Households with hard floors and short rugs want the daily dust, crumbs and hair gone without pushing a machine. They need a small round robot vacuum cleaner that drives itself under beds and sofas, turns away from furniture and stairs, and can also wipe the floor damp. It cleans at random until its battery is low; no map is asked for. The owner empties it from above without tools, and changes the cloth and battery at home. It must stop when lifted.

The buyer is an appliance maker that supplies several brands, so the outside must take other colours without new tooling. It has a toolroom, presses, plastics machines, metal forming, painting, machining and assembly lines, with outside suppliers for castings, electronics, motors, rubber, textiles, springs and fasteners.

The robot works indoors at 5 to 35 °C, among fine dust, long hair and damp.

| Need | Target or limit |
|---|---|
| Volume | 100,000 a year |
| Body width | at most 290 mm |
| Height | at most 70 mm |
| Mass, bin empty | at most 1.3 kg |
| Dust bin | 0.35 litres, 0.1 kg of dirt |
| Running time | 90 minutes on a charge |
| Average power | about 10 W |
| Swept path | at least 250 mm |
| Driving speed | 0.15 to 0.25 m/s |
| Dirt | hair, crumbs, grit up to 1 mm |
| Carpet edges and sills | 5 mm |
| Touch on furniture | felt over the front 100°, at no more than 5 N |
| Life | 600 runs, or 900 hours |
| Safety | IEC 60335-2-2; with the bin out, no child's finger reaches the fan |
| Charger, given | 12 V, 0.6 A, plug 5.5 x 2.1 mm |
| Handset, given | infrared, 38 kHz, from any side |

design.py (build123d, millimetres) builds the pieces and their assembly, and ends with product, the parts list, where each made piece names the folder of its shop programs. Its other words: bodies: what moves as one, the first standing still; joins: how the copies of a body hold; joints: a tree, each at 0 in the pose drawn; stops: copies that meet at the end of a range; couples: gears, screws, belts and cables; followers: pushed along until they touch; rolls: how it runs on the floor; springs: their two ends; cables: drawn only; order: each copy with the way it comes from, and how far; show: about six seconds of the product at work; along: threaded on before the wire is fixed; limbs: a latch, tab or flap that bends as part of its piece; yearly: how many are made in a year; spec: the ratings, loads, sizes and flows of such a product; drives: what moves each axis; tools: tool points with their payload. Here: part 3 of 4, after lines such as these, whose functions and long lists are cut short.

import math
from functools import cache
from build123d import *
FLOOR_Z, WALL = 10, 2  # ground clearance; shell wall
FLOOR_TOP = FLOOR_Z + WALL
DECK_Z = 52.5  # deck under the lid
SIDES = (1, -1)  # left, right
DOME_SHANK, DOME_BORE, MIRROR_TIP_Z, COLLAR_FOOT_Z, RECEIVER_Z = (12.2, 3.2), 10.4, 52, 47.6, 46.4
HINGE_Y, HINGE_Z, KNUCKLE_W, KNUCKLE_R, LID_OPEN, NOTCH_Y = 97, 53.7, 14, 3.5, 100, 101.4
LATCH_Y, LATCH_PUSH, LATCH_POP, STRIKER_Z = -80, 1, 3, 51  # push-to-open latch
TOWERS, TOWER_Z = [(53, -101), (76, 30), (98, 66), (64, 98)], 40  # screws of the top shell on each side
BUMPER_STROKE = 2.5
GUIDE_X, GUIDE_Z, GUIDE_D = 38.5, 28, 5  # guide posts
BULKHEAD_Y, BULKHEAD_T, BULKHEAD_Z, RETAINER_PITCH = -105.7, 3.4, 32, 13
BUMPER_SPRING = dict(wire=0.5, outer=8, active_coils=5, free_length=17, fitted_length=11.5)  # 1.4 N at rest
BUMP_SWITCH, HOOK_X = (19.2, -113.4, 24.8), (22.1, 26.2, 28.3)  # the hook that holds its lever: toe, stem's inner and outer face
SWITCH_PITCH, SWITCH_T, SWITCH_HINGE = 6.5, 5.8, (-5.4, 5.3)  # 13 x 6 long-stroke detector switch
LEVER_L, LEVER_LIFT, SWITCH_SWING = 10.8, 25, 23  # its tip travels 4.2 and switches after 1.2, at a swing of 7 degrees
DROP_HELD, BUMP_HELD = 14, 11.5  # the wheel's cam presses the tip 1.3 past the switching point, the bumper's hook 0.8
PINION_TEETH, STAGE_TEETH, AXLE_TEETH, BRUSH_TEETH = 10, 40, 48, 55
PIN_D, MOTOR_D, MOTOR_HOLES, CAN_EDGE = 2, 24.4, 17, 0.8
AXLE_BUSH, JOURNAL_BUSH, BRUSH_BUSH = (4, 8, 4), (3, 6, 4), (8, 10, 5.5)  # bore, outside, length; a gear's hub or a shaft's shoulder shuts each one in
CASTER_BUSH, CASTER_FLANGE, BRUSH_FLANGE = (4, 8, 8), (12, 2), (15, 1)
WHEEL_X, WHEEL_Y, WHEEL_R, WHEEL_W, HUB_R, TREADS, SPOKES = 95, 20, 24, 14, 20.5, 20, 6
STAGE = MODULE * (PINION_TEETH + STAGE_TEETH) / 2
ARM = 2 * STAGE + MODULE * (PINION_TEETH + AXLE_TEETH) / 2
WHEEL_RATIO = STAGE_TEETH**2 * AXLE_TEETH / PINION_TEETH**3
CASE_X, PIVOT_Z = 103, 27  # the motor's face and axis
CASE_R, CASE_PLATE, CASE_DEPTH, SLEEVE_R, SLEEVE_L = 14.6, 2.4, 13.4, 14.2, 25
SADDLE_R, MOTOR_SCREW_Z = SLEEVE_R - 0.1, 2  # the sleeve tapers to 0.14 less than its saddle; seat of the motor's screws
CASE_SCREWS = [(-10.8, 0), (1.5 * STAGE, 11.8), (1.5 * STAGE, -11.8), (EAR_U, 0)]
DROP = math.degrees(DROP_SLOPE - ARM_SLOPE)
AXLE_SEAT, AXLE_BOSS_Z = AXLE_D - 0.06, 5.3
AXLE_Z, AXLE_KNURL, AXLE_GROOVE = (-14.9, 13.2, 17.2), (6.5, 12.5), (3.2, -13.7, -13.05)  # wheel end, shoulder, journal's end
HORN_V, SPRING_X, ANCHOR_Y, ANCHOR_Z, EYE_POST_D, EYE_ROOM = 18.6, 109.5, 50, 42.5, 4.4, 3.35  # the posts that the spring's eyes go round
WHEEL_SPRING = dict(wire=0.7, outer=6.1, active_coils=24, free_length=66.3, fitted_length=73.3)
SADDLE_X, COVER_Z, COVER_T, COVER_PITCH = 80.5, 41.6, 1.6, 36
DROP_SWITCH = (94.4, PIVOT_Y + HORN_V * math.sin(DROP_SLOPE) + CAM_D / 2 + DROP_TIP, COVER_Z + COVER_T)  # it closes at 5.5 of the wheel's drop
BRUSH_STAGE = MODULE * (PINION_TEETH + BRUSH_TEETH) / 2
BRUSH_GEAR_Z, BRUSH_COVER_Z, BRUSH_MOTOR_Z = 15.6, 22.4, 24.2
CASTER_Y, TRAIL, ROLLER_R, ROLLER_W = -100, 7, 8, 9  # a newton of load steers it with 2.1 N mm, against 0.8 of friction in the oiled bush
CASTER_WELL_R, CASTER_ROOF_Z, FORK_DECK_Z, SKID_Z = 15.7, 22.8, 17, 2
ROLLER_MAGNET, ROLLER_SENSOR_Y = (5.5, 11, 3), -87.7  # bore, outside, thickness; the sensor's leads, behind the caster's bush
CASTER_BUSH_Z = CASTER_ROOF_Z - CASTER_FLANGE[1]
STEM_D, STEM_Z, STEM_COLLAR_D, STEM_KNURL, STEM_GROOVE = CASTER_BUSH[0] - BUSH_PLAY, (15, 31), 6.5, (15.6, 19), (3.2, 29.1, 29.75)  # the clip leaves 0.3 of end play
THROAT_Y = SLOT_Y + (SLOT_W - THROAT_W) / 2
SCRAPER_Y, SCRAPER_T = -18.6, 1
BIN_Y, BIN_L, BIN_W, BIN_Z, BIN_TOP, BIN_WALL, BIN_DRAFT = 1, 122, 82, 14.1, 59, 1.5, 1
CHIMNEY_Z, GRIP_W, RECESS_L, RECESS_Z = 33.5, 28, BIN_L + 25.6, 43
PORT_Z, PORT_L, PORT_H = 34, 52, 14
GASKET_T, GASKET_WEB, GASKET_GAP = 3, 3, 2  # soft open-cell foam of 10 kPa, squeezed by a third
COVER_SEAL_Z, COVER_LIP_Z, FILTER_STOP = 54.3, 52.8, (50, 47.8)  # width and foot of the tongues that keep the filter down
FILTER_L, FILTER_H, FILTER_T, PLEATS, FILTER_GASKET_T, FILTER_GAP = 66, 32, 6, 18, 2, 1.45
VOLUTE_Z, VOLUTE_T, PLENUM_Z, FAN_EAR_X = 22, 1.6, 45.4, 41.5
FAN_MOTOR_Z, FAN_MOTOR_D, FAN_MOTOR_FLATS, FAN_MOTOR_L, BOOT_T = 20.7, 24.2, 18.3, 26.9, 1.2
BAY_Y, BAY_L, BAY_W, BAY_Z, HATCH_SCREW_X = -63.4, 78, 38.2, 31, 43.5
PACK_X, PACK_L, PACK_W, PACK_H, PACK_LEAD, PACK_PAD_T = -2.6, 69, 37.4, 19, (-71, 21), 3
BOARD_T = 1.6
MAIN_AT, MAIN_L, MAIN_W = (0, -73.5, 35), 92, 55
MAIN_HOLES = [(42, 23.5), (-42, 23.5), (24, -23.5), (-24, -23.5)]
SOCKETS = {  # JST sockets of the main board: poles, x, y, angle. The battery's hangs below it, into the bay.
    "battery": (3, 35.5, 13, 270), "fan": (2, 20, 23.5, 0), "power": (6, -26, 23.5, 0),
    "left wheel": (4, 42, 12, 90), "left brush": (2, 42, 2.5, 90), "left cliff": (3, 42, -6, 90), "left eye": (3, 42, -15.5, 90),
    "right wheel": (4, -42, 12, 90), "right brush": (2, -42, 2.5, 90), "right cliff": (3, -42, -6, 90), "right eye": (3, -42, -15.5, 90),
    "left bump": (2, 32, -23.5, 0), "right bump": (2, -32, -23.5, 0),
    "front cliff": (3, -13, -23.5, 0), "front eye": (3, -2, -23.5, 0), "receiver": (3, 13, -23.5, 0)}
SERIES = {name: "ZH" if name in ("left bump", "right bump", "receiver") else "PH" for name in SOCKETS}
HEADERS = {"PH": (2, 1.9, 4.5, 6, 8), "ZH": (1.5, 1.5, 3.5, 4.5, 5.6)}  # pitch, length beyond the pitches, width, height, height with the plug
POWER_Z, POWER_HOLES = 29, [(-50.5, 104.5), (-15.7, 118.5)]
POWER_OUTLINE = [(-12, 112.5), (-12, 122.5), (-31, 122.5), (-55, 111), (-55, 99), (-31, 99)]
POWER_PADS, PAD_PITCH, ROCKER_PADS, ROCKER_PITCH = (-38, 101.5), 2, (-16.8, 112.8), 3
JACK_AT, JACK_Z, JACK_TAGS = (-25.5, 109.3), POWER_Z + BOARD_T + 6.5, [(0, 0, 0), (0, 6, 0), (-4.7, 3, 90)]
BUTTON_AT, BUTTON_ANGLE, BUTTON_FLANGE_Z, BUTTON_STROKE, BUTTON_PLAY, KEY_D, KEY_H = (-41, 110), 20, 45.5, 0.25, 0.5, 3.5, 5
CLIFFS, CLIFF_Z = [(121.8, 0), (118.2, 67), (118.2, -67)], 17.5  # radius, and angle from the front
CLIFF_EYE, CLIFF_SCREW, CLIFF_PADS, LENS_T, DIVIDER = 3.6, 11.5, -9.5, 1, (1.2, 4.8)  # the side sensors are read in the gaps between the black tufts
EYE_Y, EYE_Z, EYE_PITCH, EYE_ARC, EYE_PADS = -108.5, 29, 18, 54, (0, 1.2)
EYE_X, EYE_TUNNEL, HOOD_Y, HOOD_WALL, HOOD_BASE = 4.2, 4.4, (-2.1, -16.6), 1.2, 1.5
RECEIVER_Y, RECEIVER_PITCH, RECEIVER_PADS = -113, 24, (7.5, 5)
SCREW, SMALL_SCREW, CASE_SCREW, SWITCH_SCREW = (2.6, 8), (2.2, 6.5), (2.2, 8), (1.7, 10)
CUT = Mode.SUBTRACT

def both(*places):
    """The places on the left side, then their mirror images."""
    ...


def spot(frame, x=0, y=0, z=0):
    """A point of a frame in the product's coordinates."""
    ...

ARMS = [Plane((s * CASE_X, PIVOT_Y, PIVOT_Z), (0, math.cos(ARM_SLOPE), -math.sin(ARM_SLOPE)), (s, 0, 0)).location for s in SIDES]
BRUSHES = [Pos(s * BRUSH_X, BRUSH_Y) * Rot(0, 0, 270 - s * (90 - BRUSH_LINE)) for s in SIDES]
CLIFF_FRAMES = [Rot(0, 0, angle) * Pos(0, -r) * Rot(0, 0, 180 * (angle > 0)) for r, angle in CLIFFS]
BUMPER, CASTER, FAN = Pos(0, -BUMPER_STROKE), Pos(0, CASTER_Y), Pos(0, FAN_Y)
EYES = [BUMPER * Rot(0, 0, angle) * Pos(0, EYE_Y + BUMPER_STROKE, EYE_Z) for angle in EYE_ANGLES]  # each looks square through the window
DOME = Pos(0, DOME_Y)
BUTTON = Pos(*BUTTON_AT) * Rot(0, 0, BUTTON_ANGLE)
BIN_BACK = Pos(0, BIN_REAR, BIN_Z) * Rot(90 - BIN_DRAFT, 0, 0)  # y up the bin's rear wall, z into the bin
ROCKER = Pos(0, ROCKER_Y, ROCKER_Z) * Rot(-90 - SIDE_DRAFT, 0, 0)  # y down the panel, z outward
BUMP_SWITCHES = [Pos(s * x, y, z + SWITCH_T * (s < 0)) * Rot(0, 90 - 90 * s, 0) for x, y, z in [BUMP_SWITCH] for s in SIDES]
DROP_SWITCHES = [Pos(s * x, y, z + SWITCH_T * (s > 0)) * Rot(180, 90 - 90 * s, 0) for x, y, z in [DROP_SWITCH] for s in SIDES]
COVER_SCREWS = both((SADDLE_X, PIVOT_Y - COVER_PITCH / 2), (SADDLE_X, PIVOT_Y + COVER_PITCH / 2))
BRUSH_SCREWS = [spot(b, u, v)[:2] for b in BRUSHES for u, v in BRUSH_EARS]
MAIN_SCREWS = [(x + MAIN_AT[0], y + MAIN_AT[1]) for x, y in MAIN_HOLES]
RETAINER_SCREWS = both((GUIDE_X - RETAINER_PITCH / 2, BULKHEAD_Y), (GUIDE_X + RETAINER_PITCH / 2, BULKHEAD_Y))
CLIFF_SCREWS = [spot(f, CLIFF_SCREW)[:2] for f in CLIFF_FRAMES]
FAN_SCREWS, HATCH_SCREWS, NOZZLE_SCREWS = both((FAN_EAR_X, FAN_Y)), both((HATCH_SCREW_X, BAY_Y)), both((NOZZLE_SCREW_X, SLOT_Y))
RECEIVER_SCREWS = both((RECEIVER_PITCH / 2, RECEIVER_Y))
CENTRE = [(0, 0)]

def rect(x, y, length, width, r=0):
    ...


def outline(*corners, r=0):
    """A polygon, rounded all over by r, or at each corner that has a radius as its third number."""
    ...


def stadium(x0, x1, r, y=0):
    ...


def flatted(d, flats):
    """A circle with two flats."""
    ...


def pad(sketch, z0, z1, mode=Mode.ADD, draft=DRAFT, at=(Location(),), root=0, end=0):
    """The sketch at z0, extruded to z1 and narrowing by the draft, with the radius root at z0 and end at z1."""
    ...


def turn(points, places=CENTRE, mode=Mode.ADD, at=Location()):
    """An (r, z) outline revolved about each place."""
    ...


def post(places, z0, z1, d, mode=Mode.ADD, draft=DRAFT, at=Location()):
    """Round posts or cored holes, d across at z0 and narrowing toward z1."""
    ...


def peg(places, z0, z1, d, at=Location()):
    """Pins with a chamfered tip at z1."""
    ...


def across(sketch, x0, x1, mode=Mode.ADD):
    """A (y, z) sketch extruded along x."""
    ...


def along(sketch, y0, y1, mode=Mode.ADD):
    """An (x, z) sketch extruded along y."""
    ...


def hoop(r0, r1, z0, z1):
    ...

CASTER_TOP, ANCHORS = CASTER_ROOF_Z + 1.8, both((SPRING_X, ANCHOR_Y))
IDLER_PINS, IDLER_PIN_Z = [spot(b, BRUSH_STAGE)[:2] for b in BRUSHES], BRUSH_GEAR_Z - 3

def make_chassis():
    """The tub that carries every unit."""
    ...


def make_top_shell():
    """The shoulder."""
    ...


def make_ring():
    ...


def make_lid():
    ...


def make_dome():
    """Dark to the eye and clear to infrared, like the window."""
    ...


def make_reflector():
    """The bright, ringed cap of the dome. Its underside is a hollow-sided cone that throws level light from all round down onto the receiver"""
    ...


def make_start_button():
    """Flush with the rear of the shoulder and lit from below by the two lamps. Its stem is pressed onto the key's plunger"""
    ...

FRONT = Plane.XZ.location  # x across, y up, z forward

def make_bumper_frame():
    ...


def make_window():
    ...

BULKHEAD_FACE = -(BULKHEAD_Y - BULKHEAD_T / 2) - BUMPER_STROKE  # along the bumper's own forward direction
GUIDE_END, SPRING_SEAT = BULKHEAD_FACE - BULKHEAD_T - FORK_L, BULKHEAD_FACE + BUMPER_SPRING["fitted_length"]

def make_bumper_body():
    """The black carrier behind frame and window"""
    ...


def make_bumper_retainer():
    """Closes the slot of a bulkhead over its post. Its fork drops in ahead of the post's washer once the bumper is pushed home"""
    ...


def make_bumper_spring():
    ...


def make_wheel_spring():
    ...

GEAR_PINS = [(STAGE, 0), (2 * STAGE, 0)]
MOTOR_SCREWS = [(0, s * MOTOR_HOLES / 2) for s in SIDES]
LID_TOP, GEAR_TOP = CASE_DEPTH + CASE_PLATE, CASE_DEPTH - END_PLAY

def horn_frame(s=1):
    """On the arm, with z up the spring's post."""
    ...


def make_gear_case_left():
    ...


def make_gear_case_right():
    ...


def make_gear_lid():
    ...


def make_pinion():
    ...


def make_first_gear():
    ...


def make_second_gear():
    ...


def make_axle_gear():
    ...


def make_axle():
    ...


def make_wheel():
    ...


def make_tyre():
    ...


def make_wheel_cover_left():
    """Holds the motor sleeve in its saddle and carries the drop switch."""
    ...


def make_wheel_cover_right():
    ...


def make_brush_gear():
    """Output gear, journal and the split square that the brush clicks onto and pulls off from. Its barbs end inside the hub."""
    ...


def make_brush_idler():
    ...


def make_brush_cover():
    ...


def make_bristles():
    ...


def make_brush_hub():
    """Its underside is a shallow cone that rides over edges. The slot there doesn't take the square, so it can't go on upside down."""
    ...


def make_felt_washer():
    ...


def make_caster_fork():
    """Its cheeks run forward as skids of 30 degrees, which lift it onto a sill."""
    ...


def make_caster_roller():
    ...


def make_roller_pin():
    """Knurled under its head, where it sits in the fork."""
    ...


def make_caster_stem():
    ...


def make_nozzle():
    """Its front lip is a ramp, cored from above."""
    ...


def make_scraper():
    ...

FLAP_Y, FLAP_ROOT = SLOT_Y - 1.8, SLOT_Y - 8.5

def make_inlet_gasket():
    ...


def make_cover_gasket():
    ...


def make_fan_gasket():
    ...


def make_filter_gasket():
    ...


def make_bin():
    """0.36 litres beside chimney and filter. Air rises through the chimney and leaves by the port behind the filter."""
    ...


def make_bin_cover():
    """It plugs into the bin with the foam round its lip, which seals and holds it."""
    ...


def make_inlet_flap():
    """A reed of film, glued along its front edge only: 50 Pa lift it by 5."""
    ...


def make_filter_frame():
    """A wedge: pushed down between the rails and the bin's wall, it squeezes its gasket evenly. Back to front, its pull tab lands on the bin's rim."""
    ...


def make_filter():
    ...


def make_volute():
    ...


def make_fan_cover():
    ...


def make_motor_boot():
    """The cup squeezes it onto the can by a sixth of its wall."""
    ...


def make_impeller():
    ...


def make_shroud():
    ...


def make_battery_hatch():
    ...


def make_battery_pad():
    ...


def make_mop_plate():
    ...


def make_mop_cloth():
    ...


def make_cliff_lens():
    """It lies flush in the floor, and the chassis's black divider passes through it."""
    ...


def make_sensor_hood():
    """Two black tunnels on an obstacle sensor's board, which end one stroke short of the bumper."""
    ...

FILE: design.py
# Boards

BOARDS = {  # outline, mounting holes and their size
    "main": (hoop(-MAIN_L / 2, MAIN_L / 2, -MAIN_W / 2, MAIN_W / 2), MAIN_HOLES, 2.7),
    "power": (POWER_OUTLINE, POWER_HOLES, 2.7),
    "cliff": (hoop(-11, 14.5, -4, 4), [(CLIFF_SCREW, 0)], 2.4),
    "eye": ([(-7.6, HOOD_Y[1]), (7.6, HOOD_Y[1]), (12, -5), (12, 3.2), (-12, 3.2), (-12, -5)], both((EYE_PITCH / 2, 0)), 2.4),
    "receiver": (hoop(-15, 15, -6.5, 6.5), both((RECEIVER_PITCH / 2, 0)), 2.4)}


def bare_board(name):
    corners, holes, d = BOARDS[name]
    with BuildPart() as board:
        pad(outline(*corners), 0, BOARD_T, draft=0)
        post(holes, 0, BOARD_T, d, CUT, 0)
    return board.part


def make_main_board():
    return bare_board("main")


def make_power_board():
    with BuildPart() as board:
        add(bare_board("power"))
        pad(stadium(-1, 1, 0.5), 0, BOARD_T, CUT, 0, [Pos(*JACK_AT) * Location((x, y), a) for x, y, a in JACK_TAGS])
    return board.part


def make_cliff_board():
    return bare_board("cliff")


def make_eye_board():
    return bare_board("eye")


def make_receiver_board():
    return bare_board("receiver")


# Bought parts

def pan_screw(d, length, head, high, point, flange=0):
    tip = [(0, -length), (d / 2 - point / 2, -length), (d / 2, point - length), (d / 2, 0)]
    under = [(flange / 2, 0), (flange / 2, 0.6), (head / 2, 0.6)] if flange else [(head / 2, 0)]
    with BuildPart() as screw:
        turn(tip + under + [(head / 2, 0.57 * high), (head / 3, high), (0, high)])
        pad(rect(0, 0, 0.55 * head, 0.14 * head), high, 0.45 * high, CUT, 0, [Rot(0, 0, a) for a in (0, 90)])
    return screw.part


def make_screw():
    return pan_screw(*SCREW, 4.9, 2.15, 2.1)


def make_small_screw():
    return pan_screw(*SMALL_SCREW, 4.2, 1.8, 1.8)


def make_case_screw():
    return pan_screw(*CASE_SCREW, 4.2, 1.8, 1.8)


def make_washer_screw():
    return pan_screw(*SMALL_SCREW, 4.2, 2, 1.8, 7)


def make_m3_screw():
    return pan_screw(3, 5, 5.6, 2.4, 0.4)


def make_m2_screw():
    return pan_screw(2, 4, 4, 1.6, 0.3)


def make_pin(length):
    r = PIN_D / 2
    with BuildPart() as pin:
        turn([(0, 0), (r - 0.2, 0), (r, 0.2), (r, length - 0.2), (r - 0.2, length), (0, length)])
    return pin.part


def make_bush(d, outside, length):
    with BuildPart() as bush:
        turn(hoop(d / 2, outside / 2, 0, length))
        chamfer(bush.edges().filter_by(GeomType.CIRCLE), 0.2)
    return bush.part


def make_brush_bush():
    (d, outside, length), (flange, thick) = BRUSH_BUSH, BRUSH_FLANGE
    with BuildPart() as bush:
        turn([(d / 2, 0), (outside / 2 - 0.3, 0), (outside / 2, 0.6), (outside / 2, length - thick), (flange / 2, length - thick), (flange / 2, length), (d / 2 + 0.5, length), (d / 2, length - 0.5)])
    return bush.part


def make_caster_bush():
    (d, outside, length), (flange, thick) = CASTER_BUSH, CASTER_FLANGE
    with BuildPart() as bush:
        turn([(d / 2 + 0.2, 0), (flange / 2, 0), (flange / 2, thick), (outside / 2, thick), (outside / 2, length - 0.2), (outside / 2 - 0.2, length), (d / 2, length), (d / 2, 0.2)])
    return bush.part


def make_roller_magnet():
    """It lies in the hollow of the caster's roller."""
    d, outside, thick = ROLLER_MAGNET
    with BuildPart() as magnet:
        turn(hoop(d / 2, outside / 2, 0, thick))
    return magnet.part


def make_roller_sensor():
    """It hangs from the main board, with its leads bent so that it lies flat over the roof of the caster's well."""
    foot, leads = MAIN_AT[2] - CASTER_TOP - 0.5, [Pos(1.27 * k, 0) for k in (-1, 0, 1)]
    with BuildPart() as sensor:
        pad(rect(0, 2.8, 4, 3), foot - 1.5, foot, draft=0)
        for y, length, z0, z1 in ((0, 0.4, 0, foot - 0.5), (0.6, 1.6, foot - 0.9, foot - 0.5), (-0.6, 1.6, 0, 0.4)):
            pad(rect(0, y, 0.45, length), z0, z1, draft=0, at=leads)
    return sensor.part


def make_switch_screw():
    return pan_screw(*SWITCH_SCREW, 3.2, 1.4, 1.36)


def make_clip():
    with BuildPart() as clip:
        turn(hoop(STEM_GROOVE[0] / 2, 3.5, 0, 0.6))
        pad(outline((0, -1.35), (3.7, -1.5), (3.7, 1.5), (0, 1.35)), 0, 0.6, CUT, 0)
    return clip.part


def motor_can(d, flats, length, boss_d, thread=0, depth=0):
    """A brushed motor with its face on z = 0; its holes and terminals lie along y and x."""
    with BuildPart() as can:
        pad(flatted(d, flats), 2.5 - length, 0, draft=0, end=CAN_EDGE)
        pad(flatted(d - 1, flats - 1), 2.5 - length, -length, draft=0)
        post(CENTRE, 0, 1.2, boss_d, draft=0)
        post(CENTRE, -length, -length - 1.2, 6, draft=0)
        post(CENTRE, 1.2, -2.2, 2.04, CUT, 0)
        pad(rect(0, 0, 0.4, 2.4), -length, -length - 2.5, draft=0, at=[Pos(s * 8, 0) for s in SIDES])
        if thread:
            post(MOTOR_SCREWS, 0, -depth, thread, CUT, 0)
    return can.part


WHEEL_MOTOR_L, BRUSH_MOTOR_L = 30.8, 12.3
WHEEL_MOTOR_THREAD, BRUSH_MOTOR_THREAD = (3, 3.5), (2, 3)  # diameter and depth


def make_wheel_motor():
    return motor_can(MOTOR_D, MOTOR_D + 1, WHEEL_MOTOR_L, 6.4, *WHEEL_MOTOR_THREAD)


def make_brush_motor():
    return motor_can(MOTOR_D, MOTOR_D + 1, BRUSH_MOTOR_L, 6, *BRUSH_MOTOR_THREAD)


def make_fan_motor():
    return motor_can(FAN_MOTOR_D, FAN_MOTOR_FLATS, FAN_MOTOR_L, 6.15)


def make_motor_shaft():
    with BuildPart() as shaft:
        turn([(0, -2.1), (1, -2.1), (1, 7.7), (0.8, 7.9), (0, 7.9)])
    return shaft.part


def make_battery():
    with BuildPart() as pack:
        across(stadium((PACK_H - PACK_W) / 2, (PACK_W - PACK_H) / 2, PACK_H / 2, PACK_H / 2), -PACK_L / 2, PACK_L / 2)
        chamfer(pack.edges().group_by(Axis.X)[0] + pack.edges().group_by(Axis.X)[-1], 0.8)
    return pack.part


def make_switch():
    with BuildPart() as case:
        pad(rect(0, 1.75, 12.8, 6.5, 0.4), 0, SWITCH_T, draft=0)
        post(both((SWITCH_PITCH / 2, 0)), 0, SWITCH_T, 2, CUT, 0)
        post([SWITCH_HINGE], 1.2, SWITCH_T - 1.2, 1.3, CUT, 0)
        pad(rect(-1.7, 3.9, 3, 3.2), 2, SWITCH_T - 2, CUT, 0)
        pad(rect(0, -3.2, 0.5, 3.6), 2.3, SWITCH_T - 2.3, draft=0, at=[Pos(x, 0) for x in (-5.08, 0, 5.08)])
    return case.part


def make_switch_lever():
    with BuildPart() as lever:
        post([SWITCH_HINGE], 1.3, SWITCH_T - 1.3, 1.2, draft=0)
        pad(rect(LEVER_L / 2, 0, LEVER_L, 0.3), 1.3, SWITCH_T - 1.3, draft=0, at=[Pos(*SWITCH_HINGE) * Rot(0, 0, LEVER_LIFT)])
        pad(rect(-1.5, 5.7, 1.4, 2.45), 2.1, SWITCH_T - 2.1, draft=0)
    return lever.part


def make_main_switch():
    with BuildPart() as housing:
        pad(rect(0, 0, 15, 10.5, 1), 0, 1.5, draft=8)
        pad(rect(0, 0, 13.2, 8.2), 0, -10.5, draft=0)
        along(outline(*[(s * x, z) for s in SIDES for x, z in ((6.5, -2.25), (7.3, -2.45), (6.5, -6.8))[::s]]), -1.9, 1.9)
        pad(rect(0, 0, 11.2, 6.8), 1.5, -4, CUT, 0)
        post([(0, 0.75)], -3.85, 3.85, 1.3, CUT, 0, FRONT)
        pad(rect(0, 0, 0.8, 2.8), -10.5, -16.5, draft=0, at=[Pos(x, 0) for x in (0, -5)])
    return housing.part


def make_main_switch_rocker():
    """Drawn switched on."""
    with BuildPart() as rocker:
        with BuildSketch(Plane.XZ):
            with Locations(Location((0, 0.75), -11)):
                Circle(5.4)
                Polygon((0, 1.05), (-5.4, 2.1), (-5.4, -2), (5.4, -2), (5.4, 2.1), align=None, mode=Mode.INTERSECT)
        extrude(amount=3.25, both=True)
        post([(0, 0.75)], -3.8, 3.8, 1.2, draft=0, at=FRONT)
    return rocker.part


def make_latch():
    with BuildPart() as body:
        pad(rect(0, 0, 10, 9), 0, 0.8, draft=0)
        pad(rect(0, 0, 8, 7), 0, -11, draft=0)
        along(outline(*[(s * x, z) for s in SIDES for x, z in ((3.9, -2.05), (4.45, -2.05), (3.9, -5))[::s]]), -1.5, 1.5)
        pad(rect(0, 0, 5.8, 4.8), 0.8, -8 - LATCH_PUSH, CUT, 0)
    return body.part


def make_latch_plunger():
    with BuildPart() as plunger:
        pad(rect(0, 0, 5.6, 4.6), -8, 1, draft=0)
        post(CENTRE, 1, STRIKER_Z - DECK_Z, 3.3, CUT, 0)
    return plunger.part


def make_start_key():
    with BuildPart() as body:
        pad(rect(0, 0, 6, 6), 0, 3.5, draft=0)
        pad(rect(0, 0, 9, 0.7), 0, 0.3, draft=0, at=[Pos(0, s * 2.25) for s in SIDES])
        post(CENTRE, 3.5, 2.2 - BUTTON_STROKE, 3.7, CUT, 0)
    return body.part


def make_start_key_plunger():
    with BuildPart() as plunger:
        peg(CENTRE, 2.2, KEY_H, KEY_D)
    return plunger.part


def make_jack():
    """5.5 x 2.1 socket; the plug enters from +y."""
    with BuildPart() as jack:
        pad(rect(0, 11.95, 9, 3.5), 0, 11, draft=0)
        pad(rect(0, 4.7, 9, 11), 0, 6.5, draft=0)
        post([(0, 6.5)], 0.8, -11, 8.1, draft=0, at=FRONT)
        pad(rect(0, 0, 2.4, 0.4), 0.5, -3.5, draft=0, at=[Location((x, y), a) for x, y, a in JACK_TAGS])
        turn(hoop(1, 3.2, -13.7, -4.2), [(0, 6.5)], CUT, FRONT)
    return jack.part


def make_socket(poles, series="PH"):
    """A JST header with its keyed plug."""
    pitch, ends, width, high, plugged = HEADERS[series]
    length = pitch * poles + ends
    with BuildPart() as socket:
        pad(rect(0, -0.5, length, width), 0, high, draft=0)
        pad(rect(0, -0.3, length - 0.2, width - 1.1), high, plugged, draft=0)
        pad(rect(0, width / 2 - 0.5, length - 3.6, 0.8), 2, high, CUT, 0)
    return socket.part


# Places of the screws by their job

UP = Rot(180, 0, 0)


def heads(places, z, turned=Location()):
    return [Pos(x, y, z) * turned for x, y in places]


SCREWS = {
    "Screw": {"shell": heads(both(*TOWERS), TOWER_Z - WALL, UP), "wheel cover": heads(COVER_SCREWS, COVER_Z + COVER_T), "brush": heads(BRUSH_SCREWS, BRUSH_MOTOR_Z),
              "main": heads(MAIN_SCREWS, MAIN_AT[2] + BOARD_T), "power": heads(POWER_HOLES, POWER_Z + BOARD_T), "fan": heads(FAN_SCREWS, VOLUTE_Z + VOLUTE_T),
              "hatch": heads(HATCH_SCREWS, FLOOR_Z - 1.6, UP)},
    "Case screw": {side: [arm * p for p in heads(CASE_SCREWS, LID_TOP)] for side, arm in zip(("left", "right"), ARMS)}
    | {"eye": [eye * p for eye in EYES for p in heads(both((EYE_PITCH / 2, 0)), BOARD_T + HOOD_BASE)]},
    "Small screw": {"retainer": heads(RETAINER_SCREWS, BULKHEAD_Z + 1.6), "cliff": heads(CLIFF_SCREWS, CLIFF_Z + BOARD_T), "nozzle": heads(NOZZLE_SCREWS, FLOOR_TOP),
                    "receiver": heads(RECEIVER_SCREWS, RECEIVER_Z - BOARD_T, UP)},
    "Switch screw": {name: heads(both((x - SWITCH_PITCH / 2, y)), z + SWITCH_T) for name, (x, y, z) in (("bump", BUMP_SWITCH), ("drop", DROP_SWITCH))},
    "Washer screw": {"horn": [arm * horn_frame(s) * Pos(0, 0, HORN_V + EYE_ROOM) for s, arm in zip(SIDES, ARMS)],
                     "anchor": heads(ANCHORS, ANCHOR_Z + EYE_ROOM), "guide": [BUMPER * FRONT * p for p in heads(both((GUIDE_X, GUIDE_Z)), GUIDE_END, UP)]}}


def screws(kind):
    return [place for places in SCREWS[kind].values() for place in places]


def job(kind, name):
    """The names of the screws that do one job."""
    jobs = [key for key, places in SCREWS[kind].items() for _ in places]
    return [f"{kind}-{k + 1}" for k, key in enumerate(jobs) if key == name]


def copies(name, first, last):
    return [f"{name}-{k}" for k in range(first, last + 1)]


def wheel_spring_frame(k):
    horn, anchor = Vector(spot(ARMS[k], 0, SIDES[k] * HORN_V, SPRING_X - CASE_X)), Vector(*ANCHORS[k], ANCHOR_Z)
    way = (anchor - horn).normalized()
    return Plane((horn + anchor) / 2 - way * WHEEL_SPRING["fitted_length"] / 2, (1, 0, 0), way).location


WHEEL_SPRINGS = [wheel_spring_frame(k) for k in range(2)]
BUMPER_SPRINGS = [BUMPER * FRONT * Pos(s * GUIDE_X, GUIDE_Z, BULKHEAD_FACE) for s in SIDES]
BRUSH_MOTORS = [b * Pos(2 * BRUSH_STAGE, 0, BRUSH_MOTOR_Z) * UP for b in BRUSHES]
FAN_MOTOR, PACK = FAN * Pos(0, 0, FAN_MOTOR_Z) * UP, Pos(PACK_X, BAY_Y, FLOOR_Z)
HELD = Pos(*SWITCH_HINGE) * Rot(0, 0, -BUMP_HELD) * Pos(*SWITCH_HINGE).inverse()
SWITCHES, LEVERS = BUMP_SWITCHES + DROP_SWITCHES, [frame * HELD for frame in BUMP_SWITCHES] + DROP_SWITCHES
CLIPS = [CASTER * Pos(0, 0, STEM_GROOVE[1]) * Rot(0, 0, 180)] + [arm * Pos(ARM, 0, AXLE_GROOVE[1]) for arm in ARMS]
JOURNALS = [arm * Pos(ARM, 0, CASE_DEPTH) for arm in ARMS] + [b * Pos(0, 0, BRUSH_COVER_Z) for b in BRUSHES]
LATCH, KEY = Pos(0, LATCH_Y, DECK_Z), Pos(*BUTTON_AT, POWER_Z + BOARD_T)
SOCKET_FRAMES = {name: Pos(MAIN_AT) * Location((x, y), angle) * (UP if name == "battery" else Pos(0, 0, BOARD_T)) for name, (_, x, y, angle) in SOCKETS.items()}
PORT_V = (PORT_Z - BIN_Z) / math.cos(math.radians(BIN_DRAFT))
FILTER = BIN_BACK * Pos(0, BIN_WALL + FILTER_H / 2 + 0.05, BIN_WALL + FILTER_GAP)


def sockets(poles, series="PH"):
    return [SOCKET_FRAMES[name] for name, (n, *_) in SOCKETS.items() if (n, SERIES[name]) == (poles, series)]


if __name__ == "__main__":
    gear_lid, pinion, first_gear, second_gear, axle_gear = make_gear_lid(), make_pinion(), make_first_gear(), make_second_gear(), make_axle_gear()
    axle, wheel, tyre, shaft, wheel_motor, brush_motor = make_axle(), make_wheel(), make_tyre(), make_motor_shaft(), make_wheel_motor(), make_brush_motor()

    brush_gear, idler, brush_cover, hub, bristles = make_brush_gear(), make_brush_idler(), make_brush_cover(), make_brush_hub(), make_bristles()
    long_pin, short_pin, screw, small_screw, washer_screw = make_pin(14), make_pin(12), make_screw(), make_small_screw(), make_washer_screw()
    assembly = Compound(children=[
        Location() * make_chassis(),  # Chassis-1
        Location() * make_top_shell(),  # Top shell-1
        Location() * make_ring(),  # Ring-1
        Location() * make_lid(),  # Lid-1
        DOME * make_dome(),  # Dome-1
        DOME * make_reflector(),  # Reflector-1
        BUTTON * make_start_button(),  # Start button-1
        LATCH * make_latch(),  # Latch-1
        LATCH * make_latch_plunger(),  # Latch plunger-1
        BUMPER * make_bumper_frame(),  # Bumper frame-1
        BUMPER * make_window(),  # Window-1
        BUMPER * make_bumper_body(),  # Bumper body-1
        *[place * make_bumper_retainer() for place in heads(both((GUIDE_X, BULKHEAD_Y)), BULKHEAD_Z)],  # Bumper retainer
        *[place * make_bumper_spring() for place in BUMPER_SPRINGS],  # Bumper spring
        *[place * make_switch() for place in SWITCHES],  # Microswitch
        *[place * make_switch_lever() for place in LEVERS],  # Microswitch lever
        ARMS[0] * make_gear_case_left(),  # Gear case left-1
        ARMS[1] * make_gear_case_right(),  # Gear case right-1
        *[arm * gear_lid for arm in ARMS],  # Gear lid
        *[arm * wheel_motor for arm in ARMS],  # Wheel motor
        *[arm * shaft for arm in ARMS],  # Wheel motor shaft
        *[arm * Pos(0, 0, 2.7) * pinion for arm in ARMS],  # Pinion
        *[arm * Pos(*GEAR_PINS[0]) * first_gear for arm in ARMS],  # First gear
        *[arm * Pos(*GEAR_PINS[1]) * second_gear for arm in ARMS],  # Second gear
        *[arm * Pos(ARM, 0) * axle_gear for arm in ARMS],  # Axle gear
        *[arm * Pos(ARM, 0) * axle for arm in ARMS],  # Axle
        *[arm * Pos(ARM, 0, AXLE_BOSS_Z - AXLE_BUSH[2]) * make_bush(*AXLE_BUSH) for arm in ARMS],  # Axle bush
        *[place * make_bush(*JOURNAL_BUSH) for place in JOURNALS],  # Journal bush
        *[b * Pos(0, 0, FLOOR_Z) * make_brush_bush() for b in BRUSHES],  # Brush bush
        *[arm * Pos(ARM, 0, WHEEL_X - CASE_X) * wheel for arm in ARMS],  # Wheel
        *[arm * Pos(ARM, 0, WHEEL_X - CASE_X) * tyre for arm in ARMS],  # Tyre
        *[arm * place * long_pin for arm in ARMS for place in heads(GEAR_PINS, 0.9)],  # Pin
        *[arm * place * make_m3_screw() for arm in ARMS for place in heads(MOTOR_SCREWS, MOTOR_SCREW_Z)],  # Wheel motor screw
        *[place * make_wheel_spring() for place in WHEEL_SPRINGS],  # Wheel spring
        Location() * make_wheel_cover_left(),  # Wheel cover left-1
        Location() * make_wheel_cover_right(),  # Wheel cover right-1
        *[b * Rot(0, 0, 180) * brush_gear for b in BRUSHES],  # Brush gear
        *[b * Pos(BRUSH_STAGE, 0) * Rot(0, 0, 180) * idler for b in BRUSHES],  # Brush idler
        *[place * short_pin for place in heads(IDLER_PINS, IDLER_PIN_Z)],  # Idler pin
        *[b * brush_cover for b in BRUSHES],  # Brush cover
        *[place * brush_motor for place in BRUSH_MOTORS],  # Brush motor
        *[place * shaft for place in BRUSH_MOTORS],  # Brush motor shaft
        *[place * Pos(0, 0, 2) * Rot(0, 0, 180) * pinion for place in BRUSH_MOTORS],  # Pinion
        *[motor * place * make_m2_screw() for motor in BRUSH_MOTORS for place in heads(MOTOR_SCREWS, BRUSH_MOTOR_Z - BRUSH_COVER_Z)],  # Brush motor screw
        *[b * hub for b in BRUSHES],  # Brush hub
        *[b * bristles for b in BRUSHES],  # Bristles
        *[b * Pos(0, 0, FLOOR_Z - 1) * make_felt_washer() for b in BRUSHES],  # Felt washer
        CASTER * Pos(0, 0, CASTER_BUSH_Z) * make_caster_bush(),  # Caster bush-1
        CASTER * make_caster_fork(),  # Caster fork-1
        CASTER * make_caster_stem(),  # Caster stem-1
        CASTER * Pos(0, TRAIL, ROLLER_R) * Rot(0, 90, 0) * make_caster_roller(),  # Caster roller-1
        CASTER * Pos(0, TRAIL, ROLLER_R) * Rot(0, 90, 0) * Pos(0, 0, 1) * make_roller_magnet(),  # Roller magnet-1
        CASTER * Pos(0, TRAIL, ROLLER_R) * Rot(0, 90, 0) * make_roller_pin(),  # Roller pin-1
        *[place * make_clip() for place in CLIPS],  # Clip
        Location() * make_nozzle(),  # Nozzle-1
        Pos(0, SCRAPER_Y + SCRAPER_T / 2) * FRONT * make_scraper(),  # Scraper-1
        Pos(0, THROAT_Y, FLOOR_TOP) * make_inlet_gasket(),  # Inlet gasket-1
        Location() * make_bin(),  # Bin-1
        Location() * make_bin_cover(),  # Bin cover-1
        Pos(0, BIN_Y, COVER_SEAL_Z) * make_cover_gasket(),  # Cover gasket-1
        Pos(0, FLAP_Y, CHIMNEY_Z) * make_inlet_flap(),  # Inlet flap-1
        FILTER * make_filter_frame(),  # Filter frame-1
        FILTER * Pos(0, 0, 1.2) * make_filter(),  # Filter-1
        FILTER * Pos(0, 0, -FILTER_GASKET_T) * make_filter_gasket(),  # Filter gasket-1
        BIN_BACK * Pos(0, PORT_V, -GASKET_GAP) * make_fan_gasket(),  # Fan gasket-1
        FAN * make_volute(),  # Volute-1
        FAN * make_fan_cover(),  # Fan cover-1
        FAN * make_motor_boot(),  # Motor boot-1
        FAN_MOTOR * make_fan_motor(),  # Fan motor-1
        FAN_MOTOR * shaft,  # Fan motor shaft-1
        FAN * make_impeller(),  # Impeller-1
        FAN * make_shroud(),  # Shroud-1
        PACK * make_battery(),  # Battery-1
        PACK * Pos(0, 0, BAY_Z - FLOOR_Z - PACK_PAD_T) * make_battery_pad(),  # Battery pad-1
        Location() * make_battery_hatch(),  # Battery hatch-1
        Location() * make_mop_plate(),  # Mop plate-1
        Location() * make_mop_cloth(),  # Mop cloth-1
        Pos(MAIN_AT) * make_main_board(),  # Main board-1
        Pos(0, ROLLER_SENSOR_Y, MAIN_AT[2]) * UP * make_roller_sensor(),  # Roller sensor-1
        *[place * make_socket(2) for place in sockets(2)],  # Socket 2 poles
        *[place * make_socket(3) for place in sockets(3)],  # Socket 3 poles
        *[place * make_socket(4) for place in sockets(4)],  # Socket 4 poles
        *[place * make_socket(6) for place in sockets(6)],  # Socket 6 poles
        *[place * make_socket(2, "ZH") for place in sockets(2, "ZH")],  # Bump socket
        SOCKET_FRAMES["receiver"] * make_socket(3, "ZH"),  # Receiver socket-1
        Pos(0, 0, POWER_Z) * make_power_board(),  # Power board-1
        Pos(*JACK_AT, POWER_Z + BOARD_T) * make_jack(),  # Charging socket-1
        KEY * make_start_key(),  # Start key-1
        KEY * make_start_key_plunger(),  # Start key plunger-1
        ROCKER * make_main_switch(),  # Main switch-1
        ROCKER * make_main_switch_rocker(),  # Main switch rocker-1
        *[frame * Pos(0, 0, CLIFF_Z) * make_cliff_board() for frame in CLIFF_FRAMES],  # Cliff sensor board
        *[frame * make_cliff_lens() for frame in CLIFF_FRAMES],  # Cliff lens
        *[frame * make_eye_board() for frame in EYES],  # Obstacle sensor board
        *[frame * Pos(0, 0, BOARD_T) * make_sensor_hood() for frame in EYES],  # Sensor hood
        Pos(0, RECEIVER_Y, RECEIVER_Z - BOARD_T) * make_receiver_board(),  # Receiver board-1
        *[place * screw for place in screws("Screw")],  # Screw
        *[place * small_screw for place in screws("Small screw")],  # Small screw
        *[place * make_case_screw() for place in screws("Case screw")],  # Case screw
        *[place * washer_screw for place in screws("Washer screw")],  # Washer screw
        *[place * make_switch_screw() for place in screws("Switch screw")],  # Switch screw
    ])


X, Y, Z = [1, 0, 0], [0, 1, 0], [0, 0, 1]
DOWN, AHEAD = [0, 0, -1], [0, -1, 0]
BLACK, GREY, WHITE = "#1d1d1f plastic", "#9c9c9e plastic", "white plastic"


def made(name, material, finish, **more):
    return {name: {"folder": name.lower().replace(" ", "_"), "material": material, "finish": finish, **more}}


def unit(bought, **parts):
    """The parts of one bought unit: material, finish and grams of each."""
    return {name.replace("_", " "): {"bought": bought, "material": m, "finish": f, "grams": g} for name, (m, f, g) in parts.items()}


def fastener(name, bought, grams, d, length, pitch):
    return {name: {"bought": bought, "material": "steel", "finish": "zinc steel", "grams": grams, "threads": [{"male": True, "d": d, "pitch": pitch, "from": [0, 0, 0], "to": [0, 0, -length]}]}}


def motor(name, rating, grams, d=0, depth=0, pitch=0):
    bought = f"brushed DC motor {rating}, with knurled shaft and suppressor"
    holes = [{"male": False, "d": d, "pitch": pitch, "from": [x, y, 0], "to": [x, y, -depth]} for x, y in MOTOR_SCREWS if d]
    return {name: {"bought": bought, "material": "steel", "finish": "zinc steel", "grams": grams, "threads": holes},
            f"{name} shaft": {"bought": bought, "material": "steel", "finish": "steel", "grams": 0.25}}


def hinge(name, on, at, axis, **more):
    return {"name": name, "type": "hinge", "on": on, "moves": name, "at": at, "axis": axis, **more}


def slide(name, at, axis, travel, **more):
    return {"name": name, "type": "slide", "on": "frame", "moves": name, "at": at, "axis": axis, "range": travel, **more}


def put(names, way=Z, travel=60, **more):
    return {"put": [names] if isinstance(names, str) else names, "from": way, "travel": travel, **more}


def way_of(frame, x=0, y=0, z=0):
    return [b - a for a, b in zip(spot(frame), spot(frame, x, y, z))]


def plug(name, pole):
    """Where a wire leaves its plug."""
    pitch, *_, plugged = HEADERS[SERIES[name]]
    return spot(SOCKET_FRAMES[name], pitch * (pole - (SOCKETS[name][0] - 1) / 2), -0.3, plugged)


def lead(d, colour, start, via, end, arrive, leave=Z, to="frame"):
    return {"d": d, "finish": f"{colour} plastic", "through": [["frame", start, leave], *[["frame", p] for p in via], [to, end, arrive]]}


def over(start, x, y, high=48.4):
    """The top of the loop above a plug."""
    return start[0] + x, start[1] + y, high


def ribbon(name, loop, via, spread, pads, arrive=DOWN, d=0.9, colours=("red", "white", "black")):
    """The cores of a flat cable, side by side along spread, from a plug to the row of pads along the x of a frame."""
    cores = []
    for pole, colour in enumerate(colours):
        n, start = pole - (len(colours) - 1) / 2, plug(name, pole)
        beside = [tuple(c + n * (d + 0.05) * way for c, way in zip(point, spread)) for point in via]
        cores.append(lead(d, colour, start, [over(start, *loop), *beside], spot(pads, n * PAD_PITCH), arrive))
    return cores


CLIFF_ROWS = [frame * Pos(CLIFF_PADS, 0, CLIFF_Z + BOARD_T) * Rot(0, 0, 90) for frame in CLIFF_FRAMES]
EYE_ROWS = [frame * Pos(*EYE_PADS, BOARD_T) for frame in EYES]

pieces = {
    **made("Chassis", "ABS", BLACK), **made("Top shell", "ABS", "#2e2e30 plastic"), **made("Ring", "ABS", GREY), **made("Lid", "ABS", "#3a3a3c plastic"),
    **made("Dome", "PC", "#0c0c0e plastic"), **made("Reflector", "ABS", "chrome"), **made("Start button", "PC", "clear"), **made("Sensor hood", "ABS", BLACK),
    **made("Bumper frame", "ABS", GREY), **made("Window", "PC", "#0c0c0e plastic"), **made("Bumper body", "ABS", BLACK), **made("Bumper retainer", "ABS", BLACK),
    **made("Bumper spring", "stainless steel 304", "stainless steel"), **made("Wheel spring", "spring steel", "zinc steel"),
    **made("Gear case left", "ABS", BLACK), **made("Gear case right", "ABS", BLACK), **made("Gear lid", "ABS", BLACK),
    **made("Wheel cover left", "ABS", BLACK), **made("Wheel cover right", "ABS", BLACK),
    **made("Pinion", "acetal (POM)", WHITE), **made("First gear", "PA6", "#e6dfc8 plastic"), **made("Second gear", "acetal (POM)", WHITE), **made("Axle gear", "PA6", "#e6dfc8 plastic"),
    **made("Axle", "cold-heading steel C10C", "nickel"), **made("Wheel", "ABS", "#55555a plastic"), **made("Tyre", "TPE", "black rubber"),
    **made("Brush gear", "acetal (POM)", WHITE), **made("Brush idler", "PA6", "#e6dfc8 plastic"), **made("Brush cover", "ABS", BLACK),
    **made("Brush hub", "PP", BLACK), **made("Felt washer", "felt", "grey felt"),
    **made("Caster fork", "PA6", BLACK), **made("Caster roller", "PA6", WHITE), **made("Caster stem", "cold-heading steel C10C", "nickel"),
    **made("Roller pin", "cold-heading steel C10C", "nickel"), **made("Cover gasket", "foam", "black foam"), **made("Filter gasket", "foam", "black foam"),
    **made("Nozzle", "ABS", BLACK), **made("Scraper", "rubber NR", "grey rubber"), **made("Inlet gasket", "foam", "black foam"), **made("Fan gasket", "foam", "black foam"),
    **made("Bin", "ABS", "#6f747a plastic"), **made("Bin cover", "ABS", "#6f747a plastic"), **made("Inlet flap", "PET", "clear", flexible=True), **made("Filter frame", "ABS", WHITE),
    **made("Volute", "ABS", BLACK), **made("Fan cover", "ABS", BLACK), **made("Motor boot", "rubber NR", "black rubber"),
    **made("Impeller", "ABS", "#77777c plastic"), **made("Shroud", "ABS", "#77777c plastic"),
    **made("Battery hatch", "ABS", BLACK), **made("Battery pad", "foam", "black foam"), **made("Mop plate", "ABS", BLACK), **made("Mop cloth", "fabric", "#9db7d6 fabric"),
    **made("Cliff lens", "PC", "clear"), **made("Main board", "FR4", "green"), **made("Power board", "FR4", "green"),
    **made("Cliff sensor board", "FR4", "green"), **made("Obstacle sensor board", "FR4", "green"), **made("Receiver board", "FR4", "green"),
    **motor("Wheel motor", "370, 7.4 V, 6000 rpm at 1 mN m and 0.15 A, stall 8 mN m at 1 A", 48, *WHEEL_MOTOR_THREAD, 0.5),
    **motor("Brush motor", "300, 7.4 V, 4600 rpm at 0.6 mN m and 0.08 A, stall 3.2 mN m at 0.3 A", 21.6, *BRUSH_MOTOR_THREAD, 0.4),
    **motor("Fan motor", "260, 7.4 V 6 W, 12000 rpm at 3 mN m", 30),
    **unit("long-stroke lever detector switch with sliding contact, 12.8 x 5.8, 0.1 A, 0.3 N, travel 4.2, on at 1.2 +-0.4", Microswitch=("pbt", "black plastic", 0.5), Microswitch_lever=("stainless steel 301", "stainless steel", 0.1)),
    **unit("rectangular rocker switch 15 x 10.5, cut-out 13.5 x 8.5, 1-pole, 3 A", Main_switch=("pa66", "black plastic", 1.4), Main_switch_rocker=("pa66", "black plastic", 0.5)),
    **unit("SMD tact switch, 6 mm square, 5 high, 1.6 N", Start_key=("pa6", "black plastic", 0.25), Start_key_plunger=("pom", "grey plastic", 0.03)),
    **unit("ring magnet 11 x 5.5 x 3, sintered NdFeB of 1.2 T, magnetised across its diameter, nickel-plated", Roller_magnet=("steel", "nickel", 1.6)),
    **unit("Hall latch for 3.3 V, flat 3-lead case, switches within +-4 mT, leads bent to shape", Roller_sensor=("pbt", "black plastic", 0.1)),
    **unit("sprung push-push latch 8 x 7, snap-in, 5 N", Latch=("pom", "black plastic", 0.7), Latch_plunger=("pom", "white plastic", 0.3)),
    **unit("DC power jack DC-005 for a 5.5 / 2.1 plug, 24 V 2 A", Charging_socket=("pbt", "black plastic", 1.6)),
    **unit("Li-ion battery pack, two 18650 cells, 7.4 V 2.6 Ah, with protection board and thermistor", Battery=("lithium cell", "blue plastic", 98)),
    **unit("pleated filter medium, porous paper, 150 Pa at 0.6 m/s", Filter=("paper", "white paper", 1.2)),
    **{f"Socket {n} poles": {"bought": f"JST PH connector, {n} poles, 2 A, header with keyed plug", "material": "pa66", "finish": WHITE, "grams": 0.1 * n} for n in (2, 3, 4, 6)},
    **unit("JST ZH connector, 2 poles, 1 A, header with keyed plug", Bump_socket=("pa66", WHITE, 0.1)),
    **unit("JST ZH connector, 3 poles, 1 A, header with keyed plug", Receiver_socket=("pa66", WHITE, 0.15)),
    **{name: {"bought": f"oil-soaked plain bush, sintered bronze, {d} x {outside} x {length}", "material": "sintered bronze", "finish": "bronze", "grams": grams}
       for name, (d, outside, length), grams in (("Axle bush", AXLE_BUSH, 1), ("Journal bush", JOURNAL_BUSH, 0.6))},
    **unit("flanged sintered bush 4 x 8 x 8, flange 12 x 2, oil-soaked", Caster_bush=("sintered bronze", "bronze", 2.8)),
    **unit("PTFE-lined steel plain bush F08055, bore 8, outside 10, 5.5 long, flange 15", Brush_bush=("steel", "zinc steel", 1.9)),
    "Bristles": {"bought": "nylon brush filament, cut to length and fanned", "material": "PA6", "finish": "#141416 plastic", "grams": 1.8, "flexible": True},
    "Screw": {"bought": "TAPPING 2.6x8"}, "Small screw": {"bought": "TAPPING 2.2x6.5"}, "Case screw": {"bought": "TAPPING 2.2x8"}, "Switch screw": {"bought": "TAPPING 1.7x10"},
    **fastener("Washer screw", "washer-head screw for plastics PWA 2.2 x 6.5", 0.45, *SMALL_SCREW, -1),
    **fastener("Wheel motor screw", "pan head screw M3 x 5 with nylon locking patch", 0.6, 3, 5, 0.5),
    **fastener("Brush motor screw", "pan head screw M2 x 4 with nylon locking patch", 0.2, 2, 4, 0.4),
    "Pin": {"bought": "ISO2338 2x14"}, "Idler pin": {"bought": "ISO2338 2x12"}, "Clip": {"bought": "DIN6799 3.2"}}

SOCKET_COPIES = [name for n in (2, 3, 4, 6) for name in copies(f"Socket {n} poles", 1, len(sockets(n)))] + copies("Bump socket", 1, 2) + ["Receiver socket-1"]
bodies = {
    "frame": ["Chassis-1"], "lid": ["Lid-1"], "latch": ["Latch plunger-1"], "main switch": ["Main switch rocker-1"],
    "start button": ["Start button-1", "Start key plunger-1"],
    "bumper": ["Bumper frame-1", "Window-1", "Bumper body-1", *job("Washer screw", "guide")],
    "fan": ["Fan motor shaft-1", "Impeller-1", "Shroud-1"], "bin": ["Bin-1", "Bin cover-1", "Cover gasket-1", "Inlet flap-1", "Filter frame-1", "Filter-1", "Filter gasket-1"],
    "caster": ["Caster fork-1", "Caster stem-1", "Roller pin-1", "Clip-1"], "caster roller": ["Caster roller-1", "Roller magnet-1"]}
joins = [
    ["Ring-1", "Top shell-1", "snap"], ["Latch-1", "Top shell-1", "snap"], ["Main switch-1", "Chassis-1", "snap"], ["Mop plate-1", "Chassis-1", "snap"],
    ["Bumper frame-1", "Bumper body-1", "weld"], ["Fan cover-1", "Volute-1", "weld"], ["Shroud-1", "Impeller-1", "weld"],  # ultrasonic; the ridges that melt away aren't drawn
    ["Start button-1", "Start key plunger-1", "press"], ["Dome-1", "Top shell-1", "glue"], ["Reflector-1", "Dome-1", "glue"],
    ["Caster bush-1", "Chassis-1", "press"], ["Caster stem-1", "Caster fork-1", "press"], ["Roller pin-1", "Caster fork-1", "press"],
    ["Inlet gasket-1", "Chassis-1", "glue"], ["Fan gasket-1", "Volute-1", "glue"], ["Battery pad-1", "Chassis-1", "glue"], ["Window-1", "Bumper body-1", "glue"],
    ["Cover gasket-1", "Bin cover-1", "glue"], ["Filter gasket-1", "Filter frame-1", "glue"], ["Inlet flap-1", "Bin-1", "glue"], ["Filter-1", "Filter frame-1", "glue"],
    ["Cover gasket-1", "Bin-1", "press"],  # only the foam's friction: the cover pulls off by its tab
    ["Motor boot-1", "Fan cover-1", "press"], ["Fan motor-1", "Motor boot-1", "press"], ["Impeller-1", "Fan motor shaft-1", "press"],
    ["Mop cloth-1", "Mop plate-1", "glue"],  # hook tape on the plate, so that the cloth peels off for washing
    ["Charging socket-1", "Power board-1", "solder"], ["Start key-1", "Power board-1", "solder"],
    ["Roller sensor-1", "Main board-1", "solder"], ["Roller magnet-1", "Caster roller-1", "glue"],
    *[[name, "Main board-1", "solder"] for name in SOCKET_COPIES], *[[name, "Chassis-1", "glue"] for name in copies("Cliff lens", 1, 3)]]
LID_PUSH = -math.degrees(LATCH_PUSH / (HINGE_Y - LATCH_Y))
joints = [
    hinge("lid", "frame", [0, HINGE_Y, HINGE_Z], [-1, 0, 0], range=[LID_PUSH, LID_OPEN], holds_by=["Lid-1", "Latch plunger-1"]),
    slide("latch", spot(LATCH), DOWN, [-LATCH_POP, LATCH_PUSH]),
    slide("bin", [0, BIN_Y, BIN_Z], Z, [0, 50], comes_out=True, holds_by=["Fan gasket-1", "Bin-1"], after={"lid": LID_OPEN}),
    slide("bumper", [0, BULKHEAD_Y, GUIDE_Z], Y, [0, BUMPER_STROKE]),  # a slanting knock also turns it by a degree about the far post
    slide("start button", spot(KEY), DOWN, [0, BUTTON_STROKE]),
    hinge("main switch", "frame", spot(ROCKER, z=0.75), way_of(ROCKER, y=1), range=[0, 22]),
    hinge("fan", "frame", spot(FAN_MOTOR), Z),
    hinge("caster", "frame", spot(CASTER, z=CASTER_ROOF_Z), Z), hinge("caster roller", "caster", spot(CASTER, 0, TRAIL, ROLLER_R), X)]
stops = [
    {"joint": "lid", "at": LID_PUSH, "between": ["Lid-1", "Latch plunger-1"]}, {"joint": "lid", "at": LID_OPEN, "between": ["Lid-1", "Top shell-1"]},
    {"joint": "bin", "at": 0, "between": ["Bin-1", "Chassis-1"]},
    {"joint": "bumper", "at": 0, "between": [job("Washer screw", "guide")[0], "Bumper retainer-1"]}, {"joint": "bumper", "at": BUMPER_STROKE, "between": ["Bumper body-1", "Chassis-1"]}]
drives = [{"joint": "fan", "by": ["Fan motor-1", "Fan motor shaft-1"], "rated": 0.003, "peak": 0.005, "speed": 72000}]  # the controller ramps it up
followers = [{"joint": "latch", "between": ["Latch plunger-1", "Lid-1"], "toward": -1}]
couples, springs, cables, drive_units = [], [], [], []

for k, (s, side) in enumerate(zip(SIDES, ("left", "right"))):
    n, arm, brush, out = k + 1, ARMS[k], BRUSHES[k], [s, 0, 0]
    case, pins, motor_screws = f"Gear case {side}-1", copies("Pin", 2 * n - 1, 2 * n), copies("Wheel motor screw", 2 * n - 1, 2 * n)
    bodies |= {
        f"{side} suspension": [case, f"Gear lid-{n}", f"Wheel motor-{n}", f"Axle bush-{n}", f"Journal bush-{n}", *pins, *motor_screws, *job("Case screw", side), job("Washer screw", "horn")[k]],
        f"{side} wheel": [f"Axle-{n}", f"Axle gear-{n}", f"Wheel-{n}", f"Tyre-{n}", f"Clip-{n + 1}"], f"{side} second gear": [f"Second gear-{n}"], f"{side} first gear": [f"First gear-{n}"],
        f"{side} wheel rotor": [f"Wheel motor shaft-{n}", f"Pinion-{n}"], f"{side} brush": [f"Brush gear-{n}", f"Brush hub-{n}", f"Bristles-{n}", f"Felt washer-{n}"],
        f"{side} brush idler": [f"Brush idler-{n}"], f"{side} brush rotor": [f"Brush motor shaft-{n}", f"Pinion-{n + 2}"],
        f"{side} bump lever": [f"Microswitch lever-{n}"], f"{side} drop lever": [f"Microswitch lever-{n + 2}"]}
    joins += [
        [f"Pinion-{n}", f"Wheel motor shaft-{n}", "press"], [f"Axle gear-{n}", f"Axle-{n}", "press"], [f"Wheel-{n}", f"Axle-{n}", "press"], [f"Tyre-{n}", f"Wheel-{n}", "press"],
        [f"Pinion-{n + 2}", f"Brush motor shaft-{n}", "press"], [f"Brush hub-{n}", f"Bristles-{n}", "overmould"], [f"Brush hub-{n}", f"Brush gear-{n}", "snap"],
        [f"Axle bush-{n}", case, "press"], [f"Journal bush-{n}", f"Gear lid-{n}", "press"], [f"Journal bush-{n + 2}", f"Brush cover-{n}", "press"], [f"Brush bush-{n}", "Chassis-1", "press"]]
    joints += [
        hinge(f"{side} suspension", "frame", spot(arm), [-1, 0, 0], range=[0, DROP], lifted=True),
        *[hinge(f"{side} {name}", f"{side} suspension", spot(arm, u), X) for name, u in (("wheel", ARM), ("second gear", 2 * STAGE), ("first gear", STAGE), ("wheel rotor", 0))],
        *[hinge(f"{side} {name}", "frame", spot(brush, i * BRUSH_STAGE, 0, BRUSH_GEAR_Z), Z) for i, name in enumerate(("brush", "brush idler", "brush rotor"))],
        *[hinge(f"{side} {name} lever", "frame", spot(frame, *SWITCH_HINGE, SWITCH_T / 2), way_of(frame, z=-1), range=[-held, SWITCH_SWING - held])
          for name, frame, held in (("bump", BUMP_SWITCHES[k], BUMP_HELD), ("drop", DROP_SWITCHES[k], 0))]]
    stops += [{"joint": f"{side} suspension", "at": 0, "between": [f"Gear lid-{n}", "Top shell-1"]}, {"joint": f"{side} suspension", "at": DROP, "between": [case, "Chassis-1"]}]
    couples += [{"follows": f"{side} {follows}", "drive": f"{side} {drive}", "ratio": -count / PINION_TEETH, "between": between} for follows, drive, count, between in (
        ("second gear", "wheel", AXLE_TEETH, [f"Second gear-{n}", f"Axle gear-{n}"]), ("first gear", "second gear", STAGE_TEETH, [f"First gear-{n}", f"Second gear-{n}"]),
        ("wheel rotor", "first gear", STAGE_TEETH, [f"Pinion-{n}", f"First gear-{n}"]), ("brush idler", "brush", BRUSH_TEETH, [f"Brush idler-{n}", f"Brush gear-{n}"]),
        ("brush rotor", "brush idler", BRUSH_TEETH, [f"Pinion-{n + 2}", f"Brush idler-{n}"]))]
    followers += [{"joint": f"{side} bump lever", "between": [f"Microswitch lever-{n}", "Bumper body-1"], "toward": -1},
                  {"joint": f"{side} drop lever", "between": [f"Microswitch lever-{n + 2}", case], "toward": -1}]
    springs += [
        {"copy": f"Wheel spring-{n}", "from": [f"{side} suspension", spot(WHEEL_SPRINGS[k])], "to": ["frame", spot(WHEEL_SPRINGS[k], z=WHEEL_SPRING["fitted_length"])]},
        {"copy": f"Bumper spring-{n}", "from": ["frame", spot(BUMPER_SPRINGS[k])], "to": ["bumper", spot(BUMPER_SPRINGS[k], z=BUMPER_SPRING["fitted_length"])]}]
    # 6000 rpm through 76.8:1 gives 78 rpm, or 0.2 m/s; the current limit sets the peak. 4600 rpm through 30.25:1 gives 152 rpm.
    drives += [{"joint": f"{side} wheel", "by": [f"Wheel motor-{n}", f"Wheel motor shaft-{n}"], "rated": 0.05, "peak": 0.1, "speed": round(6 * 6000 / WHEEL_RATIO)},
               {"joint": f"{side} brush", "by": [f"Brush motor-{n}", f"Brush motor shaft-{n}"], "rated": 0.014, "peak": 0.06, "speed": 910}]
    drive_units += [
        {"group": f"{side} wheel", "steps": [{"put": [f"Wheel-{n}"]}, put(f"Tyre-{n}", [-s, 0, 0], 20)]},
        {"group": f"{side} axle", "steps": [{"put": [f"Axle-{n}"]}, put(f"Axle gear-{n}", out, 20)]},
        {"group": f"{side} gear lid", "steps": [{"put": [f"Gear lid-{n}"]}, put(f"Journal bush-{n}", [-s, 0, 0], 10)]},
        {"group": f"{side} wheel drive", "steps": [
            {"put": [case]}, put(f"Axle bush-{n}", out, 20), put([f"Wheel motor-{n}", f"Wheel motor shaft-{n}"], [-s, 0, 0]), put(motor_screws, out, 20), put(f"Pinion-{n}", out, 20), put(pins, out, 20),
            put(f"First gear-{n}", out, 20), put(f"Second gear-{n}", out, 20), put(f"@{side} axle", out, 40), put(f"@{side} gear lid", out, 20),
            put(job("Case screw", side), out, 20), put(f"@{side} wheel", [-s, 0, 0], 40), {"put": [f"Clip-{n + 1}"], "path": [way_of(arm, -8), way_of(arm, z=-20)]}]},
        {"group": f"{side} wheel cover", "steps": [{"put": [f"Wheel cover {side}-1"]}, put([f"Microswitch-{n + 2}", f"Microswitch lever-{n + 2}"], Z, 15), put(job("Switch screw", "drop")[k], Z, 15)]},
        {"group": f"{side} brush motor", "steps": [
            {"put": [f"Brush cover-{n}"]}, put(f"Journal bush-{n + 2}", DOWN, 20), put([f"Brush motor-{n}", f"Brush motor shaft-{n}"], Z, 20), put(copies("Brush motor screw", 2 * n - 1, 2 * n), DOWN, 20), put(f"Pinion-{n + 2}", DOWN, 20)]},
        {"group": f"{side} brush", "steps": [{"put": [f"Bristles-{n}"]}, put(f"Brush hub-{n}", Z, 10), put(f"Felt washer-{n}", Z, 10)]}]

    for pole, colour in enumerate(("red", "black")):
        way, d = 1 - 2 * pole, 1.3 * pole
        start, tab = plug(f"{side} wheel", pole), spot(arm, -8 * way, s * 1.2, -WHEEL_MOTOR_L - 1.6)
        cables.append(lead(1.1, colour, start, [over(start, 4 * s, 0), (s * 57, -57 + d, 44), (s * 68, -46, 36 + d), (s * 70.6, tab[1] - 7, 39), (tab[0], tab[1] - 0.5, 33)], tab, DOWN, to=f"{side} suspension"))
        start, tab = plug(f"{side} wheel", pole + 2), spot(DROP_SWITCHES[k], -5.08 * way * (1 - pole), -5, SWITCH_T / 2)
        cables.append(lead(1, ("yellow", "black")[pole], start, [over(start, 4 * s, 0), (s * 60, -52 + d, 48), (s * (79 - d), -32, 47.5), (s * (80.5 - d), -4, 46.5), ((s * 80 + tab[0]) / 2, 3 + 2 * d, 46.2)], tab, AHEAD))
        # The right brush motor has its red wire on the minus tab, so that it turns against the left one and both sweep inward.
        start, tab = plug(f"{side} brush", pole), spot(BRUSH_MOTORS[k], 8 * way * s, 0, -BRUSH_MOTOR_L - 2.5)
        cables.append(lead(1.1, colour, start, [over(start, 4 * s, -1), (tab[0] - 4 * s, tab[1] + 2, 46)], tab, DOWN))
        start, tab = plug(f"{side} bump", pole), spot(BUMP_SWITCHES[k], -5.08 * (1 - pole), -4.2, SWITCH_T / 2 + 0.6 * s)
        cables.append(lead(1, ("yellow", "black")[pole], start, [over(start, -2 * s, -3.5), (tab[0] + 4 * s, -109, 41), (tab[0] + 0.5 * s, tab[1] + 0.8, 34.5)], tab, DOWN))
    cables += ribbon(f"{side} cliff", (4 * s, 0.5), [(s * 68, -68, 45), (s * 92, -55, 40), (s * 109, -41, 32)], Z, CLIFF_ROWS[n])
    cables += ribbon(f"{side} eye", (4 * s, 0.5), [(s * 68, -73, 47), (s * 82, -63.5, 41)], Z, EYE_ROWS[n])
